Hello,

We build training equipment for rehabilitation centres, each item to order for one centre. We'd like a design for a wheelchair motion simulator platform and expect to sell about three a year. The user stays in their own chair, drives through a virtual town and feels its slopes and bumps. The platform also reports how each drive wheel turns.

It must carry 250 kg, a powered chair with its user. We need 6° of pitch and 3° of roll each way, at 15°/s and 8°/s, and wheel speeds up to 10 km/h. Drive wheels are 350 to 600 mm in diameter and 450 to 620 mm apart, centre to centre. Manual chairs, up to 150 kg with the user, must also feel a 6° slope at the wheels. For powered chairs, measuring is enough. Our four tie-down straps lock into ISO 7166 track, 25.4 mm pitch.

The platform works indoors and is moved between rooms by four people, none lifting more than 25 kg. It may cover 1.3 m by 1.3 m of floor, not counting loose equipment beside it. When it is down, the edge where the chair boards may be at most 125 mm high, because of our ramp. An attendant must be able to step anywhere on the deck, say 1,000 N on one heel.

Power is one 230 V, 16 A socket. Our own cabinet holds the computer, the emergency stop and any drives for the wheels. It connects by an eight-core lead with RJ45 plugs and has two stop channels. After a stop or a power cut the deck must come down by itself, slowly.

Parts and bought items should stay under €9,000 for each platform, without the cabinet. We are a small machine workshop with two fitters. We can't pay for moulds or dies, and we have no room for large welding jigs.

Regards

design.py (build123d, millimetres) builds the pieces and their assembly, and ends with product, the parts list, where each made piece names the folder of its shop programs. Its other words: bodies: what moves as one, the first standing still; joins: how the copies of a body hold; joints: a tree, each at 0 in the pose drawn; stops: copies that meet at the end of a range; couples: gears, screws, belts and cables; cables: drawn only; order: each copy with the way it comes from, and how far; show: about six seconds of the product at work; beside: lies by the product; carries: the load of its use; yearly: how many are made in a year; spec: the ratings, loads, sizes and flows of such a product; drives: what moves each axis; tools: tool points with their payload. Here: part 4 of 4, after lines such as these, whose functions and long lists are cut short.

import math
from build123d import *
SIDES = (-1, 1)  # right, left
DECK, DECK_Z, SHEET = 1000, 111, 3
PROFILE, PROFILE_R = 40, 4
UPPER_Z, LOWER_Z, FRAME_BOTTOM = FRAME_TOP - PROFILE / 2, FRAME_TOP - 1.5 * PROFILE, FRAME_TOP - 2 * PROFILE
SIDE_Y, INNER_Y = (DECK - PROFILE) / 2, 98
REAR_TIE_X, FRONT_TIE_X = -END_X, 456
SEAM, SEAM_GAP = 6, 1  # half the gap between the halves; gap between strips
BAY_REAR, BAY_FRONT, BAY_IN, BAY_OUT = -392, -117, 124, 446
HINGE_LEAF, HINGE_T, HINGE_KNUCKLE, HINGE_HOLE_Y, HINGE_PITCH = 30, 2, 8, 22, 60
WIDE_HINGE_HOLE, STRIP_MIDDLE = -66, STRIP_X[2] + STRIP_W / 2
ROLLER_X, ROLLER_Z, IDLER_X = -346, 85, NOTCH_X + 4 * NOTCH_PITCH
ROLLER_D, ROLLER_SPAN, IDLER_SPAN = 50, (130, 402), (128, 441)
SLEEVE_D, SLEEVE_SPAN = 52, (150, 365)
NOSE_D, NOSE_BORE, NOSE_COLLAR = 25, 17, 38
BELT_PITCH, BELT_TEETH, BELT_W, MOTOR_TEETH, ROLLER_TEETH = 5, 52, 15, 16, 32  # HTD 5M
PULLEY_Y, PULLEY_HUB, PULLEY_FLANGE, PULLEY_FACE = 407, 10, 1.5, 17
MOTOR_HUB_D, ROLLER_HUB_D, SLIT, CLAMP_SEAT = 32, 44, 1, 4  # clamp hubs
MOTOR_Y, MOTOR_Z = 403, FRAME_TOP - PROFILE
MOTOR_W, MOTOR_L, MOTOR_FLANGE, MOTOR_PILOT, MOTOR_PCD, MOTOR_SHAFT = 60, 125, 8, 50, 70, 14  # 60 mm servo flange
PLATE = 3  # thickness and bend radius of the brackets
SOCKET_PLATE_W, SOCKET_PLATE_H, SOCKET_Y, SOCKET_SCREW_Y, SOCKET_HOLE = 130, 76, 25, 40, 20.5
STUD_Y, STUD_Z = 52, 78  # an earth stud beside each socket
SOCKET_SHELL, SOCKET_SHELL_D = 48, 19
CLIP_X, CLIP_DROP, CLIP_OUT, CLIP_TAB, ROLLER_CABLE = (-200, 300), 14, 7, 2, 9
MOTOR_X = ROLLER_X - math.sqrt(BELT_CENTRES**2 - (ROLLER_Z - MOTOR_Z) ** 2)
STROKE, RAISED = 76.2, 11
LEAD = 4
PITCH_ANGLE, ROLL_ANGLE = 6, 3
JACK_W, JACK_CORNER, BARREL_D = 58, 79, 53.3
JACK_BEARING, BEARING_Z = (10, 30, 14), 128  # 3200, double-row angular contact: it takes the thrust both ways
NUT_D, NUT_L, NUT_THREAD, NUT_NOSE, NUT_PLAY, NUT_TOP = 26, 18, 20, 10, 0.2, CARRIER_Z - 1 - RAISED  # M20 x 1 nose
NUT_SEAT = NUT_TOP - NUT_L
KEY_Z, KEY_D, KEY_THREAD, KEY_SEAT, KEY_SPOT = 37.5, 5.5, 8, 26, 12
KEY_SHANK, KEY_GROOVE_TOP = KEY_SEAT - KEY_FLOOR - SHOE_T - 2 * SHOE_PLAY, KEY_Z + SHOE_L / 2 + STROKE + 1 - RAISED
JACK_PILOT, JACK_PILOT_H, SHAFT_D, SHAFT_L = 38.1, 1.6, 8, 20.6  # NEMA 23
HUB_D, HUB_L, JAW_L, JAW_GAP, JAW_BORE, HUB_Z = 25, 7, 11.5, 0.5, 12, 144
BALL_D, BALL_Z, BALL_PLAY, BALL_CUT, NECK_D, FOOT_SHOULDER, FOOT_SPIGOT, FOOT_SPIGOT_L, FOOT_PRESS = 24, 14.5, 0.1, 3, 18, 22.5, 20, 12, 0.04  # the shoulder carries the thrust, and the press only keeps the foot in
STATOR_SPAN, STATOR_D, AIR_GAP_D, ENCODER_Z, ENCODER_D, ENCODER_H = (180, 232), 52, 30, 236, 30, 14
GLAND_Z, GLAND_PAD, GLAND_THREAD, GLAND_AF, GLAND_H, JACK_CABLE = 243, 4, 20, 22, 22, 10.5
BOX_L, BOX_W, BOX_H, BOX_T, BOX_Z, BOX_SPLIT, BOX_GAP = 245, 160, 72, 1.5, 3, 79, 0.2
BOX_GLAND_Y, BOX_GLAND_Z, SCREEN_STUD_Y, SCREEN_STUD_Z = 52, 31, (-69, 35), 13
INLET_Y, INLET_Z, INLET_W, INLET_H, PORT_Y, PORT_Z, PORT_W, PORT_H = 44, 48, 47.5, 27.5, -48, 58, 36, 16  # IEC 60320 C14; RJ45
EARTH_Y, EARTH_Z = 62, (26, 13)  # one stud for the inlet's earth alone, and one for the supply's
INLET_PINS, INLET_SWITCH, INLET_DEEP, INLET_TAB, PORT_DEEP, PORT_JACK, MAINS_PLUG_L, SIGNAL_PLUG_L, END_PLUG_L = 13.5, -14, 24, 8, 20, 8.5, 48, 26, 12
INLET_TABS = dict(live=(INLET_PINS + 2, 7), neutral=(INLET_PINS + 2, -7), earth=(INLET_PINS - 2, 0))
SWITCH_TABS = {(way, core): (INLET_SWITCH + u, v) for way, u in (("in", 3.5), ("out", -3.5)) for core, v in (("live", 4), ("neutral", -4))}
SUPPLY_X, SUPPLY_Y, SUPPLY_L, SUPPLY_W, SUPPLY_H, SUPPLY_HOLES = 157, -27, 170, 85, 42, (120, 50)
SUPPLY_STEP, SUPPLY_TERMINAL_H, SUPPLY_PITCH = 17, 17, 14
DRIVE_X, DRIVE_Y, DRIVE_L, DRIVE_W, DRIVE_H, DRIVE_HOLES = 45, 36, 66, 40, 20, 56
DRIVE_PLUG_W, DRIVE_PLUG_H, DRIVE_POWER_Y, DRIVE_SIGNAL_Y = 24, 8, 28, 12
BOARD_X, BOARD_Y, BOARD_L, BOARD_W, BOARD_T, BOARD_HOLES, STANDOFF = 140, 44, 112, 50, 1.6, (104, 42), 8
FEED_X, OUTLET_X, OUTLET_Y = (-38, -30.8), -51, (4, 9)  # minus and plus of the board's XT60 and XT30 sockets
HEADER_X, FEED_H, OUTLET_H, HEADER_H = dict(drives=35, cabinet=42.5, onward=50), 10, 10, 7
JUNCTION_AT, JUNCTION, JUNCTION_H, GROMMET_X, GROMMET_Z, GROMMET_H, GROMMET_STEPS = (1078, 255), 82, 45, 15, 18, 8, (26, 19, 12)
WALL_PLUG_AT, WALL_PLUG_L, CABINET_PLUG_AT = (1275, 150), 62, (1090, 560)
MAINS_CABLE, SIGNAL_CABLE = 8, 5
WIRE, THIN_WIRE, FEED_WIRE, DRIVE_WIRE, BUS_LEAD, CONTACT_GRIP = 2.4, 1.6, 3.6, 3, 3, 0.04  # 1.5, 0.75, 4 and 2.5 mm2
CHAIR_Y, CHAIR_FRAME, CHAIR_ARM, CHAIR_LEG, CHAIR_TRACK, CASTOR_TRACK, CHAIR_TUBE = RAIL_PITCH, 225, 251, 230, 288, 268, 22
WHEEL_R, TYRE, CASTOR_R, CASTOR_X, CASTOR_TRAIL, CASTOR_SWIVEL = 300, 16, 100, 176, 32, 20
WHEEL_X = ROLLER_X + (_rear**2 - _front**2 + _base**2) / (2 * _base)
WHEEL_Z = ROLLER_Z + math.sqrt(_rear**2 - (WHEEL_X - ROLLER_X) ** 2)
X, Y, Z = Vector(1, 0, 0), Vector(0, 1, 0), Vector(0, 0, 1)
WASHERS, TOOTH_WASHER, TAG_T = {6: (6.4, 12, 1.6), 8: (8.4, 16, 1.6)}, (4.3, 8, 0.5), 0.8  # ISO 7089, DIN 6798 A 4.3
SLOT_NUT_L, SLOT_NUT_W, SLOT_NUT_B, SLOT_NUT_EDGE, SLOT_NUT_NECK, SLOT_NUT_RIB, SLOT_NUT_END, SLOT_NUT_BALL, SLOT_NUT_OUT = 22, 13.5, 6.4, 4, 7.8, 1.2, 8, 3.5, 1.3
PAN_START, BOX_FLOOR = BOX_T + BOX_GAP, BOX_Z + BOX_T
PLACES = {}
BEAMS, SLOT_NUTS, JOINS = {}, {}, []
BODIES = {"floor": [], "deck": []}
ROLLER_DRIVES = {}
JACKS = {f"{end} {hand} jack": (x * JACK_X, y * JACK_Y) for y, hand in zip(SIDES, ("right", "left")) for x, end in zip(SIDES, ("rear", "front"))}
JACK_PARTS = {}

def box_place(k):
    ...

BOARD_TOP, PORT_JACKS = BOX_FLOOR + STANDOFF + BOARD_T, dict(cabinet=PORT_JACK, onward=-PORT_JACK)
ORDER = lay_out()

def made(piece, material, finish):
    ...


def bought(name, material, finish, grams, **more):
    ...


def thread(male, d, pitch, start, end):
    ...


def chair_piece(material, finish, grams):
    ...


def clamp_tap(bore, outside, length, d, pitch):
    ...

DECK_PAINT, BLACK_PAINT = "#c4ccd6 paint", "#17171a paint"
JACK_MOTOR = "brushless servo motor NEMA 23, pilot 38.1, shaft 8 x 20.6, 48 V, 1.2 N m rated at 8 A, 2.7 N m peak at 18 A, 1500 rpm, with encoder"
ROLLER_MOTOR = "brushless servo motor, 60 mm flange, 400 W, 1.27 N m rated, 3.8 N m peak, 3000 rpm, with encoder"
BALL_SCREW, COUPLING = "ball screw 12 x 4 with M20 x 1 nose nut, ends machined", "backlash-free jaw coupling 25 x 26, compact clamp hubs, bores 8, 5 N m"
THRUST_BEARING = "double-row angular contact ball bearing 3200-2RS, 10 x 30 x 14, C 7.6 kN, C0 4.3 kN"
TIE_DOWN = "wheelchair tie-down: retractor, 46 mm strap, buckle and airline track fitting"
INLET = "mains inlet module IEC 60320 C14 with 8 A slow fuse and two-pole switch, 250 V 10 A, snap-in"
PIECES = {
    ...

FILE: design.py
    **{k: v for piece in ("Left rear panel", "Right rear panel", "Edge strip", "Bay strip", "Deck strip", "Front panel") for k, v in made(piece, "structural steel S355", DECK_PAINT).items()},
    **{k: v for piece in ("Roller tube", "Idler tube", "Nut plate", "Jack bracket", "Socket plate") for k, v in made(piece, "mild steel S235", "zinc steel").items()},
    **{k: v for piece in ("Roller plug", "Drive plug", "Casing") for k, v in made(piece, "aluminium 6061-T6", BLACK_PAINT).items()},
    **{k: v for piece in ("Roller spindle", "Idler spindle") for k, v in made(piece, "steel C45", "steel").items()},
    **{k: v for piece in ("Seam bearer", "Lip bearer", "Motor bracket", "Tie bar", "Piston", "Bearing carrier") for k, v in made(piece, "aluminium 6061-T6", "aluminium").items()},
    **{k: v for piece in ("Liner", "Key shoe", "Floor cup", "Cup ring") for k, v in made(piece, "acetal (POM)", "#e6e2d6 plastic").items()},
    **{k: v for piece in ("Box pan", "Main cover", "End cover", "Box foot") for k, v in made(piece, "aluminium 5052-H32", "aluminium").items()},
    **{k: v for piece in ("Left belt guard", "Right belt guard") for k, v in made(piece, "PA12", "black plastic").items()},
    **made("Castor plate", "aluminium 6061-T6", DECK_PAINT),
    **made("Ball foot", "stainless steel 303", "stainless steel"),
    **made("Buffer", "rubber NBR", "black rubber"),
    **made("Insulator", "PC V0", "black plastic"),
    **made("Relay board", "FR4", "green plastic"),
    "End cap": bought("end cap for 40 x 40 profile, slot 8", "PA6-GF30", "black plastic", 7),
    "Grey end cap": bought("end cap for 40 x 40 profile, slot 8", "PA6-GF30", "#a9adb0 plastic", 7),
    "Angle connector": bought("die-cast angle connector 36 x 36 x 28, slot 8", "aluminium A380", "aluminium", 32),
    "Gusset": bought("die-cast gusset 40 x 80 x 80, slot 8", "aluminium A380", "aluminium", 190),
    "Handle": bought("bow handle, 117 mm centres, M6", "PA6-GF30", "black plastic", 60),
    "Rest pad": bought("rigid machine foot 38 x 18, M6", "PA6-GF30", "black plastic", 21),
    "Rear hinge": bought("piano hinge 60 x 2, 520 long, steel", "mild steel", "zinc steel", 620),
    "Front hinge": bought("piano hinge 60 x 2, 164 long, steel", "mild steel", "zinc steel", 195),
    "Star knob": bought("star knob 40, M8x16 stud", "PA6", "black plastic", 27, threads=[thread(True, 8, 1.25, (0, 0, 0), (0, 0, -16))]),
    "Grip sleeve": bought("roller grip sleeve 50 x 1, 215 long", "PVC", "#3c3f45 plastic", 46),
    **{f"Roller bearing {ring}": {"bought": "BEARING 6202"} for ring in ("inner", "outer")},
    "Jack bearing inner": bought(THRUST_BEARING, "bearing steel 100Cr6", "steel", 15),
    "Jack bearing outer": bought(THRUST_BEARING, "bearing steel 100Cr6", "steel", 36),
    "Roller motor": bought(ROLLER_MOTOR, "aluminium", "black paint", 950),
    "Roller rotor": bought(ROLLER_MOTOR, "steel", "steel", 350),
    "Motor pulley": bought("timing pulley HTD 5M, 16 teeth, 15 mm belt, no flanges, clamp hub, bore 14", "aluminium", "aluminium", 28, threads=clamp_tap(MOTOR_SHAFT, MOTOR_HUB_D, PULLEY_HUB - SLIT, 4, 0.7)),
    "Roller pulley": bought("timing pulley HTD 5M, 32 teeth, 15 mm belt, clamp hub, bore 25", "aluminium", "aluminium", 98, threads=clamp_tap(NOSE_D, ROLLER_HUB_D, PULLEY_HUB - SLIT, 4, 0.7)),
    "Belt": bought("timing belt round-tooth 5 mm, 15 wide, endless, 260 long, 52 teeth", "rubber CR", "black rubber", 16, flexible=True),
    "Motor socket": bought("keyed hybrid servo socket M20, 8 pins, 400 V 12 A, with sealed back shell and cable gland", "brass", "nickel", 70, threads=[thread(True, GLAND_THREAD, 1.5, (0, 0, 0), (0, 0, -12))]),
    "Cable clip": bought("cable clip for 9 mm, M6", "PA6", "black plastic", 2),
    "Ball screw": bought(BALL_SCREW, "hardened steel", "steel", 100),
    "Ball nut": bought(BALL_SCREW, "hardened steel", "steel", 72, threads=[thread(True, NUT_THREAD, 1, (0, 0, NUT_SEAT), (0, 0, NUT_SEAT - NUT_NOSE))]),
    "Bore circlip": bought("bore circlip DIN 472 30 x 1.2, groove 31.4 x 1.3", "spring steel", "blackened steel", 1.95, flexible=True),
    "Shaft circlip": bought("shaft circlip DIN 471 10 x 1, groove 9.6 x 1.1", "spring steel", "blackened steel", 0.43, flexible=True),
    "Coupling hub": bought(COUPLING, "aluminium", "aluminium", 12, threads=clamp_tap(SHAFT_D, HUB_D, HUB_L, 3, 0.5)),
    "Coupling spider": bought(COUPLING, "TPU", "red plastic", 3),
    "Jack motor": bought(JACK_MOTOR, "aluminium", "black paint", 300, threads=[thread(False, GLAND_THREAD, 1.5, (-JACK_W / 2 - GLAND_PAD, 0, GLAND_Z), (-24, 0, GLAND_Z))]),
    "Jack stator": bought(JACK_MOTOR, "electrical steel", "copper", 570),
    "Jack rotor": bought(JACK_MOTOR, "steel", "steel", 305),
    "Jack encoder": bought(JACK_MOTOR, "PC", "black plastic", 15),
    "Jack cap": bought(JACK_MOTOR, "PA6-GF30", "black plastic", 22),
    "Key screw": bought("slotted locating screw M8 with 5.5 dog point, class 10.9", "steel", "blackened steel", 6, threads=[thread(True, KEY_THREAD, 1.25, (0, 0, 0), (0, 0, -KEY_SHANK))]),
    "Gland": bought("nickel-plated cable gland M20 x 1.5, 22 across flats, clamps 8 to 11 mm", "brass", "nickel", 36, threads=[thread(True, GLAND_THREAD, 1.5, (0, 0, 0), (0, 0, -7))]),
    "Locknut M20": bought("gland locknut M20 x 1.5", "brass", "nickel", 5, threads=[thread(False, GLAND_THREAD, 1.5, (0, 0, 0), (0, 0, 3))]),
    "Power supply": bought("enclosed power supply 48 V 1200 W, 25 A, 170 x 85 x 42, with end fans", "aluminium", "aluminium", 980,
                           threads=[thread(False, 4, 0.7, (u * SUPPLY_HOLES[0] / 2, v * SUPPLY_HOLES[1] / 2, 0), (u * SUPPLY_HOLES[0] / 2, v * SUPPLY_HOLES[1] / 2, 4)) for u in SIDES for v in SIDES]),
    "Servo drive": bought("servo drive module 48 V, 8 A rated, 18 A peak, with two-channel safe torque off, shunt regulator and short-circuit braking relay", "aluminium", "black paint", 100,
                          threads=[thread(False, 3, 0.5, (0, u * DRIVE_HOLES / 2, 0), (0, u * DRIVE_HOLES / 2, 5.5)) for u in SIDES]),
    "Standoff": bought("hexagon standoff M3 x 8, female-female, 5.5 across flats, brass", "brass", "nickel", 1.4, threads=[thread(False, 3, 0.5, (0, 0, 0), (0, 0, STANDOFF))]),
    "Mains inlet": bought(INLET, "PA6", "black plastic", 27),
    "Rocker": bought(INLET, "PC", "red plastic", 1.5),
    "Mains plug": bought("IEC connector C13, 10 A, moulded on its cord", "PVC", "black plastic", 25),
    "Wall plug": bought("European mains plug CEE 7/7, 16 A, moulded on its cord", "PVC", "black plastic", 45),
    "Signal port": bought("twin RJ45 panel socket, snap-in, each jack with its own eight-core lead and keyed plug", "PBT-GF30 V0", "black plastic", 12),
    "Signal plug": bought("RJ45 plug with boot", "PC", "#c9c6bb plastic", 3),
    "End plug": bought("RJ45 end plug, 120 ohm across pins 1 and 2, pins 5 and 7 bridged", "PC", "#c9c6bb plastic", 3),
    "Earth tag": bought("crimp ring terminal M4, 1.5 mm2", "copper", "tin", 1),
    "Junction box": bought("junction box 82 x 82 x 45 with grommets, cord clamps and 16 A terminals, IP55", "PP", "#dedbd6 plastic", 95),
    **{f"Slot nut M{d}": bought(f"T-slot nut for profile, slot 8, M{d}, drop-in with ball, steel, serrated for earthing", "mild steel", "zinc steel", grams, threads=[thread(False, d, pitch, (0, 0, SLOT_NUT_RIB), (0, 0, -SLOT_NUT_B))])
       for d, pitch, grams in ((6, 1, 13.8), (8, 1.25, 12.6))},
    **{piece: {"bought": f"{standard} {piece.split()[-1]}", "finish": "zinc steel"} for piece in PLACES
       for kind, standard in (("Cap screw", "ISO4762"), ("Button screw", "ISO7380"), ("Countersunk screw", "ISO10642"), ("Lock nut", "ISO10511"), ("Clinch nut", "CLINCH"), ("Nut M", "ISO4032"), ("Washer", "ISO7089")) if piece.startswith(kind)},
    "Tooth washer": bought("serrated lock washer DIN 6798 A 4.3", "spring steel", "zinc steel", 0.15),
    "Tapping screw": {"bought": "TAPPING 2.9x9.5", "finish": "zinc steel"},
    "Track fitting": bought(TIE_DOWN, "steel", "zinc steel", 190),
    "Anchor cap": bought(TIE_DOWN, "PA6", "black plastic", 30),
    "Plunger": bought(TIE_DOWN, "steel", "zinc steel", 50),
    "Bright retractor": bought(TIE_DOWN, "steel", "zinc steel", 560),
    "Black retractor": bought(TIE_DOWN, "steel", "black paint", 480),
    "Release button": bought(TIE_DOWN, "PA6", "red plastic", 4),
    "Lap belt": bought(TIE_DOWN, "fabric", "#202226 fabric", 25),
    "Belt tongue": bought(TIE_DOWN, "steel", "zinc steel", 38),
    "Front strap": bought(TIE_DOWN, "fabric", "#202226 fabric", 30),
    "Rear strap": bought(TIE_DOWN, "fabric", "#202226 fabric", 22),
    "Buckle": bought(TIE_DOWN, "ABS", "black plastic", 85),
    "Buckle button": bought(TIE_DOWN, "ABS", "#e8401c plastic", 2),
    "Strap loop": bought("webbing loop 40 mm", "fabric", "#202226 fabric", 6),
    "Chair frame": chair_piece("steel", "#1c2a9c paint", 7000),
    "Chair seat": chair_piece("fabric", "#62768a fabric", 400),
    "Chair back": chair_piece("fabric", "#62768a fabric", 400),
    "Chair grip": chair_piece("PVC", "black plastic", 40),
    "Recline lever": chair_piece("steel", "chrome", 200),
    "Lever tip": chair_piece("PVC", "black plastic", 1),
    "Arm pad": chair_piece("PP", "black plastic", 180),
    "Side guard": chair_piece("PP", "black plastic", 150),
    "Leg tube": chair_piece("steel", "chrome", 200),
    "Footplate": chair_piece("PA6", "#2a2c30 plastic", 300),
    "Left chair brake": chair_piece("steel", "zinc steel", 150),
    "Right chair brake": chair_piece("steel", "zinc steel", 150),
    "Castor fork": chair_piece("PA6", "black plastic", 300),
    "Castor wheel": chair_piece("PA6", "black plastic", 180),
    "Castor tyre": chair_piece("PVC", "#bdbba6 plastic", 200),
    "Chair wheel": chair_piece("aluminium", "aluminium", 1300),
    "Chair tyre": chair_piece("PVC", "#9a9e9f plastic", 600),
    "Chair axle": chair_piece("steel", "steel", 120),
}

# ---- Motion
# The deck stands on all four jacks, which share its load, and their cups slide up to 3 on the floor as it tilts. The joints hang it from the first jack alone

PAYLOAD, WHEEL_SHARE = 250, 0.35  # kg, a powered chair with its rider, and the part on each drive wheel
HEEL = 1000  # N, of someone who steps on the deck
PAYLOAD_X = round(2 * WHEEL_SHARE * WHEEL_X + (1 - 2 * WHEEL_SHARE) * (CASTOR_X - CASTOR_TRAIL))
LOWEST, HIGHEST = -RAISED, STROKE - RAISED
RIDE_HEIGHT = 33.5  # full pitch leaves 1.6 to the upper jacks' buffers and 1.9 under the lower pads; the drives' soft limits stand there
FIRST_JACK = next(iter(JACKS))
SWIVEL = {"tilt": [-PITCH_ANGLE, PITCH_ANGLE], "lean": [-ROLL_ANGLE, ROLL_ANGLE], "turn": [-1, 1]}  # the deck's angles; a ball alone tilts further and turns all round
JACK_TORQUE, ROLLER_TORQUE, SCREW_EFFICIENCY, BELT_EFFICIENCY, JACK_RPM, ROLLER_RPM = (1.2, 2.7), (1.27, 3.8), 0.9, 0.98, 1500, 3000  # rated and peak N m
JOINTS, COUPLES, DRIVES, STOPS = [], [], [], []


def joint(name, kind, on, moves, point, axis, **more):
    JOINTS.append({"name": name, "type": kind, "on": on, "moves": moves, "at": list(point), "axis": list(axis), **more})


for name, (x, y) in JACKS.items():
    parts, ball = JACK_PARTS[name], (x, y, BALL_Z)
    if name == FIRST_JACK:
        joint(f"{name} foot", "ball", "floor", f"{name} piston", ball, Z, range=SWIVEL, after={name: HIGHEST})
        joint(name, "slide", f"{name} piston", "deck", ball, Z, range=[LOWEST, HIGHEST])
    else:
        joint(name, "slide", "deck", f"{name} piston", ball, -Z, range=[LOWEST, HIGHEST], after={FIRST_JACK: HIGHEST})
        joint(f"{name} foot", "ball", f"{name} piston", f"{name} cup", ball, Z, range=SWIVEL, after={FIRST_JACK: HIGHEST})
    joint(f"{name} screw", "hinge", "deck", f"{name} screw", (x, y, BEARING_Z), Z)
    COUPLES.append({"follows": f"{name} screw", "drive": name, "ratio": 360 / LEAD, "between": [parts["screw"], parts["nut"]], "unit": True})
    rated, peak = (round(torque * 2000 * math.pi / LEAD * SCREW_EFFICIENCY, -1) for torque in JACK_TORQUE)
    DRIVES.append({"joint": name, "by": [parts["case"], parts["rotor"]], "rated": rated, "peak": peak, "speed": JACK_RPM * LEAD / 60, "brake": False})
    STOPS += [{"joint": name, "at": LOWEST, "between": parts["retracted"]}, {"joint": name, "at": HIGHEST, "between": parts["extended"]}]

for side, (hand, parts) in zip(SIDES, ROLLER_DRIVES.items()):
    roller, wheel = f"{hand} roller", f"{hand} chair wheel"
    for body, x, y, z in ((roller, ROLLER_X, side * BAY_IN, ROLLER_Z), (f"{roller} rotor", MOTOR_X, side * MOTOR_Y, MOTOR_Z), (f"{hand} idler", IDLER_X, side * BAY_IN, ROLLER_Z), (wheel, WHEEL_X, CHAIR_Y + side * CHAIR_TRACK, WHEEL_Z)):
        joint(body, "hinge", "deck", body, (x, y, z), Y)
    COUPLES.append({"follows": f"{roller} rotor", "drive": roller, "between": [parts["pinion"], parts["wheel"]], "belt": parts["belt"]})
    rated, peak = (round(torque * ROLLER_TEETH / MOTOR_TEETH * BELT_EFFICIENCY, 1) for torque in ROLLER_TORQUE)
    DRIVES.append({"joint": roller, "by": [parts["case"], parts["rotor"]], "rated": rated, "peak": peak, "speed": ROLLER_RPM * 6 * MOTOR_TEETH / ROLLER_TEETH, "brake": False})


def ride(pitch, roll, right, left, seconds, height=RIDE_HEIGHT):
    move = {}
    for hand, turn in (("right", right), ("left", left)):
        move |= {f"{hand} roller": turn, f"{hand} idler": turn * SLEEVE_D / ROLLER_D, f"{hand} chair wheel": -turn * SLEEVE_D / (2 * WHEEL_R)}
    for name, (x, y) in JACKS.items():
        way = 1 if name == FIRST_JACK else -1
        move |= {name: round(height - x * math.tan(math.radians(pitch)) - y * math.tan(math.radians(roll)), 1), f"{name} foot.tilt": way * pitch, f"{name} foot.lean": way * roll}
    return {"move": move, "seconds": seconds}


# ---- Cables

CABLES = []


def cable(d, finish, *stops):
    """stops: (body, point) or (body, point, direction). Where it lies on the floor it runs level."""
    stops = list(stops)
    for k, (body, point, *way) in enumerate(stops):
        if not way and Vector(point).Z == d / 2:
            chord = (Vector(stops[k + 1][1]) - Vector(point)).normalized() + (Vector(point) - Vector(stops[k - 1][1])).normalized()
            stops[k] = (body, point, Vector(chord.X, chord.Y).normalized())
    CABLES.append({"d": d, "finish": finish, "through": [[body, *[[round(c, 2) for c in v] for v in rest]] for body, *rest in stops]})


def in_box(k, point, way=None):
    plane = Plane(box_place(k))
    spot = plane.from_local_coords(point)
    return ("floor", spot) if way is None else ("floor", spot, plane.from_local_coords(way) - plane.origin)


def lying(d, *points):
    """Points on the floor; a third figure lifts the cable over another."""
    return [("floor", (x, y, d / 2 + sum(lift))) for x, y, *lift in points]


DRIVE_END, DRIVE_TOP = DRIVE_X - DRIVE_PLUG_W / 2, BOX_FLOOR + DRIVE_H + DRIVE_PLUG_H
JACK_ROUTES = {  # box, side of the box, points in the air, points on the floor
    "rear right jack": (0, 1, [(-386, -559, 210), (-352, -622, 125), (-285, -650, 40)], [(-196, -656), (-32, -668), (60, -688, 11), (140, -690), (289, -624), (372, -588), (420, -515), (448, -440), (478, -398, 2)]),
    "front right jack": (0, -1, [(170, -566, 230), (118, -620, 150), (82, -680, 55)], [(70, -770), (150, -830), (300, -760), (411, -640), (508, -515), (560, -460, 8)]),
    "rear left jack": (1, 1, [(-386, 559, 210), (-352, 622, 125), (-285, 660, 40)], [(-196, 690), (0, 735), (160, 735), (240, 724, 6)]),
    "front left jack": (1, -1, [(170, 548, 228), (135, 570, 150), (132, 596, 70)], [(190, 615, 9)]),
}
for name, (k, side, air, floor) in JACK_ROUTES.items():
    x, y = JACKS[name]
    cable(JACK_CABLE, "black rubber", ("deck", (x - ENCODER_D / 2, y, GLAND_Z), -X), ("deck", (x - JACK_W / 2 - GLAND_PAD - GLAND_H, y, GLAND_Z), -X), *[("deck", point) for point in air[:2]], ("floor", air[2]),
          *lying(JACK_CABLE, *floor), in_box(k, (-GLAND_H, side * BOX_GLAND_Y, BOX_GLAND_Z), X), in_box(k, (DRIVE_END, side * BOX_GLAND_Y, BOX_GLAND_Z), X))

for side in SIDES:
    run_y, run_z = side * (INNER_Y - PROFILE / 2 - CLIP_OUT), UPPER_Z - CLIP_DROP
    cable(ROLLER_CABLE, "black rubber", ("deck", (MOTOR_X, side * (MOTOR_Y - MOTOR_L - 18), MOTOR_Z), -side * Y), ("deck", (-408, side * 190, 54)), ("deck", (-385, side * 100, 52)), ("deck", (-320, side * 68, 58)),
          *[("deck", (x, run_y, run_z), X) for x in CLIP_X], ("deck", (FRONT_TIE_X + PROFILE / 2 + PLATE - SOCKET_SHELL, side * SOCKET_Y, UPPER_Z), X))
    wall = FRONT_TIE_X + PROFILE / 2  # the socket's shell, which its earth pin is fast to, goes to a stud of its own
    cable(WIRE, "green plastic", ("deck", (wall - 24, side * (SOCKET_Y + SOCKET_SHELL_D / 2), UPPER_Z), side * Y), ("deck", (wall - 22, side * (STUD_Y - 6), 96), Z), ("deck", (wall - 12, side * (STUD_Y - 2), 104), X),
          ("deck", (wall - TOOTH_WASHER[2] - 2.2, side * STUD_Y, STUD_Z + 15), -Z))

MAINS_ROUTES = [(-Y, [(775, -30, 18), (753, 19, 5), (690, 35), (587, 24), (545, 70), (580, 158), (663, 200), (746, 134), (821, -3), (915, -49), (968, 20), (1010, 90), (1080, 150, 6)]),
                (Y, [(700, 690, 25), (732, 620), (732, 492), (740, 395), (801, 353), (906, 375), (962, 475), (948, 601), (885, 627), (838, 536), (874, 428, 4), (920, 392, 9), (985, 380), (1070, 368, 4)])]
for k, (way, floor) in enumerate(MAINS_ROUTES):
    cable(MAINS_CABLE, "black rubber", in_box(k, (BOX_L + MAINS_PLUG_L, INLET_Y - INLET_PINS, INLET_Z), X), *lying(MAINS_CABLE, *floor),
          ("floor", Vector(*JUNCTION_AT, GROMMET_Z) + X * GROMMET_X + way * (JUNCTION / 2 + GROMMET_H), -way))
cable(MAINS_CABLE, "black rubber", ("floor", (WALL_PLUG_AT[0], WALL_PLUG_AT[1] + WALL_PLUG_L, 19.75), Y), *lying(MAINS_CABLE, (1225, 268, 4)), ("floor", Vector(*JUNCTION_AT, GROMMET_Z) + X * (JUNCTION / 2 + GROMMET_H), -X))
cable(SIGNAL_CABLE, "#c9c6bb plastic", in_box(0, (BOX_L + SIGNAL_PLUG_L, PORT_Y + PORT_JACKS["cabinet"], PORT_Z), X),
      *lying(SIGNAL_CABLE, (822, -110, 36), (826, -50, 15), (778, 8, 10), (700, 90), (668, 170, 9), (705, 277), (801, 335), (926, 299), (955, 200), (990, 181, 2), (1015, 250), (992, 347, 9), (975, 470, 9), (925, 565, 9), (865, 613, 9), (800, 630, 4), (715, 620, 22)),
      in_box(1, (BOX_L + SIGNAL_PLUG_L, PORT_Y + PORT_JACKS["onward"], PORT_Z), -X))
cable(SIGNAL_CABLE, "#c9c6bb plastic", in_box(1, (BOX_L + SIGNAL_PLUG_L, PORT_Y + PORT_JACKS["cabinet"], PORT_Z), X),
      *lying(SIGNAL_CABLE, (720, 645, 34), (820, 665, 6), (930, 660), (1000, 590)), ("floor", (CABINET_PLUG_AT[0] - SIGNAL_PLUG_L, CABINET_PLUG_AT[1], 4.02), X))

def box_wiring(k):
    def wire(d, colour, *stops):
        cable(d, f"{colour} plastic", *[in_box(k, *stop) for stop in stops])

    def arch(d, colour, start, end, top):
        """A wire that leaves one terminal upward and comes down on another."""
        (x0, y0, _), (x1, y1, _) = start, end
        way = Vector(x1 - x0, y1 - y0)
        rise = min(way.length / 2, 5 * d)
        wire(d, colour, (start, Z), ((x0, y0, top - rise), Z), (((x0 + x1) / 2, (y0 + y1) / 2, top), way.normalized()), ((x1, y1, top - rise), -Z), (end, -Z))

    def tab(place):
        return BOX_L - INLET_DEEP - INLET_TAB, INLET_Y - place[0], INLET_Z - place[1]

    def supply(number):
        """One of the supply's screw terminals: live, neutral, earth, minus, plus."""
        return SUPPLY_X + (SUPPLY_STEP - SUPPLY_L) / 2, SUPPLY_Y + (number - 2) * SUPPLY_PITCH, BOX_FLOOR + SUPPLY_TERMINAL_H

    def over_supply(number):
        x, y, z = supply(number)
        return [((x + 50, y, 51), -X), ((x + 12, y, 51), -X), ((x, y, 39), -Z), ((x, y, z), -Z)]

    def on_board(x, y, high):
        return BOARD_X + x, BOARD_Y + y, BOARD_TOP + high

    for number, (core, colour) in enumerate((("live", "brown"), ("neutral", "blue"))):
        start, end = tab(INLET_TABS[core]), tab(SWITCH_TABS["in", core])
        wire(WIRE, colour, (start, -X), ((start[0] - 13, (start[1] + end[1]) / 2, (start[2] + end[2]) / 2), Y), (end, X))
        wire(WIRE, colour, (tab(SWITCH_TABS["out", core]), -X), ((196 - 4 * number, 44, 48 + 4 * number), -Y), ((192 - 6 * number, -10, 51),), *over_supply(number))
    inlet_tag, supply_tag = ((BOX_L - BOX_T - TOOTH_WASHER[2] - 2.2, EARTH_Y - 15, z) for z in EARTH_Z)
    wire(WIRE, "green", (tab(INLET_TABS["earth"]), -X), ((204, 35, 38), -Z), ((215, 36, 27), X), ((230, 36, 26), X), (inlet_tag, Y))
    wire(WIRE, "green", (supply_tag, -Y), ((226, 28, 14), -X), ((200, 22, 36),), ((178, 8, 52),), *over_supply(2))
    for pole, colour in enumerate(("black", "red")):
        arch(FEED_WIRE, colour, supply(3 + pole), on_board(FEED_X[pole], 0, FEED_H), 57 - 4 * pole)
        for side in SIDES:
            arch(DRIVE_WIRE, colour, on_board(OUTLET_X, side * OUTLET_Y[pole], OUTLET_H), (DRIVE_X + 8 * pole - 4, side * DRIVE_POWER_Y, DRIVE_TOP), 52 - 4 * side)
    for side, y in zip(SIDES, SCREEN_STUD_Y):
        x = PAN_START + BOX_T + TOOTH_WASHER[2] + 2.2
        wire(THIN_WIRE, "green", ((x, y + 15, SCREEN_STUD_Z), Y), ((x + 9, y + 25, 19),), ((x + 18, y + 25, 27), X), ((DRIVE_END, y + 25, 27), X))
    for jack, y in PORT_JACKS.items():
        x, end_y, z = on_board(HEADER_X[jack], 0, HEADER_H)
        wire(BUS_LEAD, "grey", ((BOX_L - PORT_DEEP, PORT_Y + y, PORT_Z), -X), ((x, -15, PORT_Z + 2), Y), ((x, end_y - 16, PORT_Z + 2), Y), ((x, end_y, PORT_Z - 14), -Z), ((x, end_y, z), -Z))
    arch(BUS_LEAD, "grey", on_board(HEADER_X["drives"], 4, HEADER_H), (DRIVE_X + 6, DRIVE_SIGNAL_Y, DRIVE_TOP), 62)
    arch(BUS_LEAD, "grey", *[(DRIVE_X - 6, side * DRIVE_SIGNAL_Y, DRIVE_TOP) for side in SIDES], 50)


box_wiring(0)
box_wiring(1)

product = {
    "name": "Wheelchair motion simulator platform",
    "yearly": 3,
    "pieces": PIECES,
    "bodies": BODIES,
    "joins": JOINS,
    "joints": JOINTS,
    "stops": STOPS,
    "couples": COUPLES,
    "drives": DRIVES,
    "tools": [{"on": "Right rear panel-1", "at": [PAYLOAD_X, 0, DECK_Z], "payload_kg": PAYLOAD}],
    "beside": ["Box pan-1", "Box pan-2", "Junction box-1", "Wall plug-1", "Signal plug-4"],
    # Mains, 230 V 16 A: wall plug, junction box, one cord to each drive box; there the inlet's 8 A fuse and two-pole switch feed the supply. The inlet's earth and the supply's each have a stud of their own in the pan; the bare covers are bonded by their screws.
    # Jack rail, 48 V 25 A in each box: supply, relay board (reservoir, a 15 A fuse for each drive), two servo drives. A jack at peak force and full speed takes 424 W at its shaft, and 12 A from the rail.
    # Each jack's cable carries its motor's phases, its encoder, and an earth core to the stud beside its gland.
    # Signal lead, eight cores, from the cabinet to the second box and on to the first; each socket has its own header on the board. It carries the set points' bus on the twisted pair of RJ45 pins 1 and 2, two stop channels, their feeds and return, and each box's feedback.
    # Stop: the latching button works a safety relay in the cabinet, which cuts the roller drives and opens both channels. Each channel holds a force-guided relay on each board, and each relay one safe-torque-off input of both drives.
    # Each channel has one feed for both boards: the second box feeds channel 1, and the first box, through its end plug, channel 2. A dead box gives no path round an open contact, and the loss of either box or of a lead stops all four jacks.
    # The channels have opposite polarity, so a crushed lead trips their 0.12 A fuse. The safety relay is reset by hand, and only once the relays' break contacts have reported back.
    # There are no brakes: stopped or without supply, the drives short the windings, and the deck sinks slowly on to its pads. The jacks home with the deck empty, against their buffers, at half their rated current.
    # Each supply's fans draw air in through the box's side and blow it out through the end wall, against which they stand.
    # Roller motors, 230 V 400 W with encoder: one hybrid cable each, clipped along the inner beams to the shut, keyed sockets at the front, whose shells are each wired to a stud on the frame.
    # The rollers give force feedback to manual chairs only. They have no brake: the motors' torque blocks them while a chair drives off, and without it the attendant draws the chair off.
    # A manual chair of 150 kg with its rider takes 6 N m at each roller to leave the cradle and pass the castor plates' lips, against 7.4 at peak.
    # A powered chair rides with the castor plates unscrewed: 250 kg then take 4 N m on 350 wheels, with the idlers in their first notches, and 5.1 on 600 wheels.
    # The cabinet, with the computer, the stop button and the roller drives, is left out with the roller motors' two leads, and so is the loose hand winch
    "cables": CABLES,
    "order": ORDER,
    "show": [ride(0, 0, -360, -360, 0.8), ride(-PITCH_ANGLE, 0, -1080, -1080, 1), ride(PITCH_ANGLE, 0, -2520, -2520, 1.3), ride(0, ROLL_ANGLE, -3240, -2880, 1), ride(0, -ROLL_ANGLE, -3600, -3600, 1), ride(0, 0, -3960, -3960, 0.9, 0)],
    "carries": [{"on": ["Roller tube-1", "Roller tube-2", "Idler tube-1", "Idler tube-2", "Castor plate-1", "Castor plate-2"], "newtons": round(PAYLOAD * 9.81)}],
    "spec": {"grams": 83000, "volts": 230, "watts": 2400, "ip": 20,
             "loads": [*[{"on": copy, "newtons": round(WHEEL_SHARE * PAYLOAD * 9.81), "way": [0, 0, -1], "at": [x, -CHAIR_TRACK, DECK_Z]}  # a drive wheel, while boarding
                         for copy, x in (("Deck strip-1", STRIP_MIDDLE), ("Right rear panel-1", BAY_REAR - 15))],
                       {"on": "Deck strip-3", "newtons": HEEL, "way": [0, 0, -1], "at": [STRIP_MIDDLE, HINGE_LEAF + SEAM, DECK_Z]}]},  # an attendant, beside the seam
}
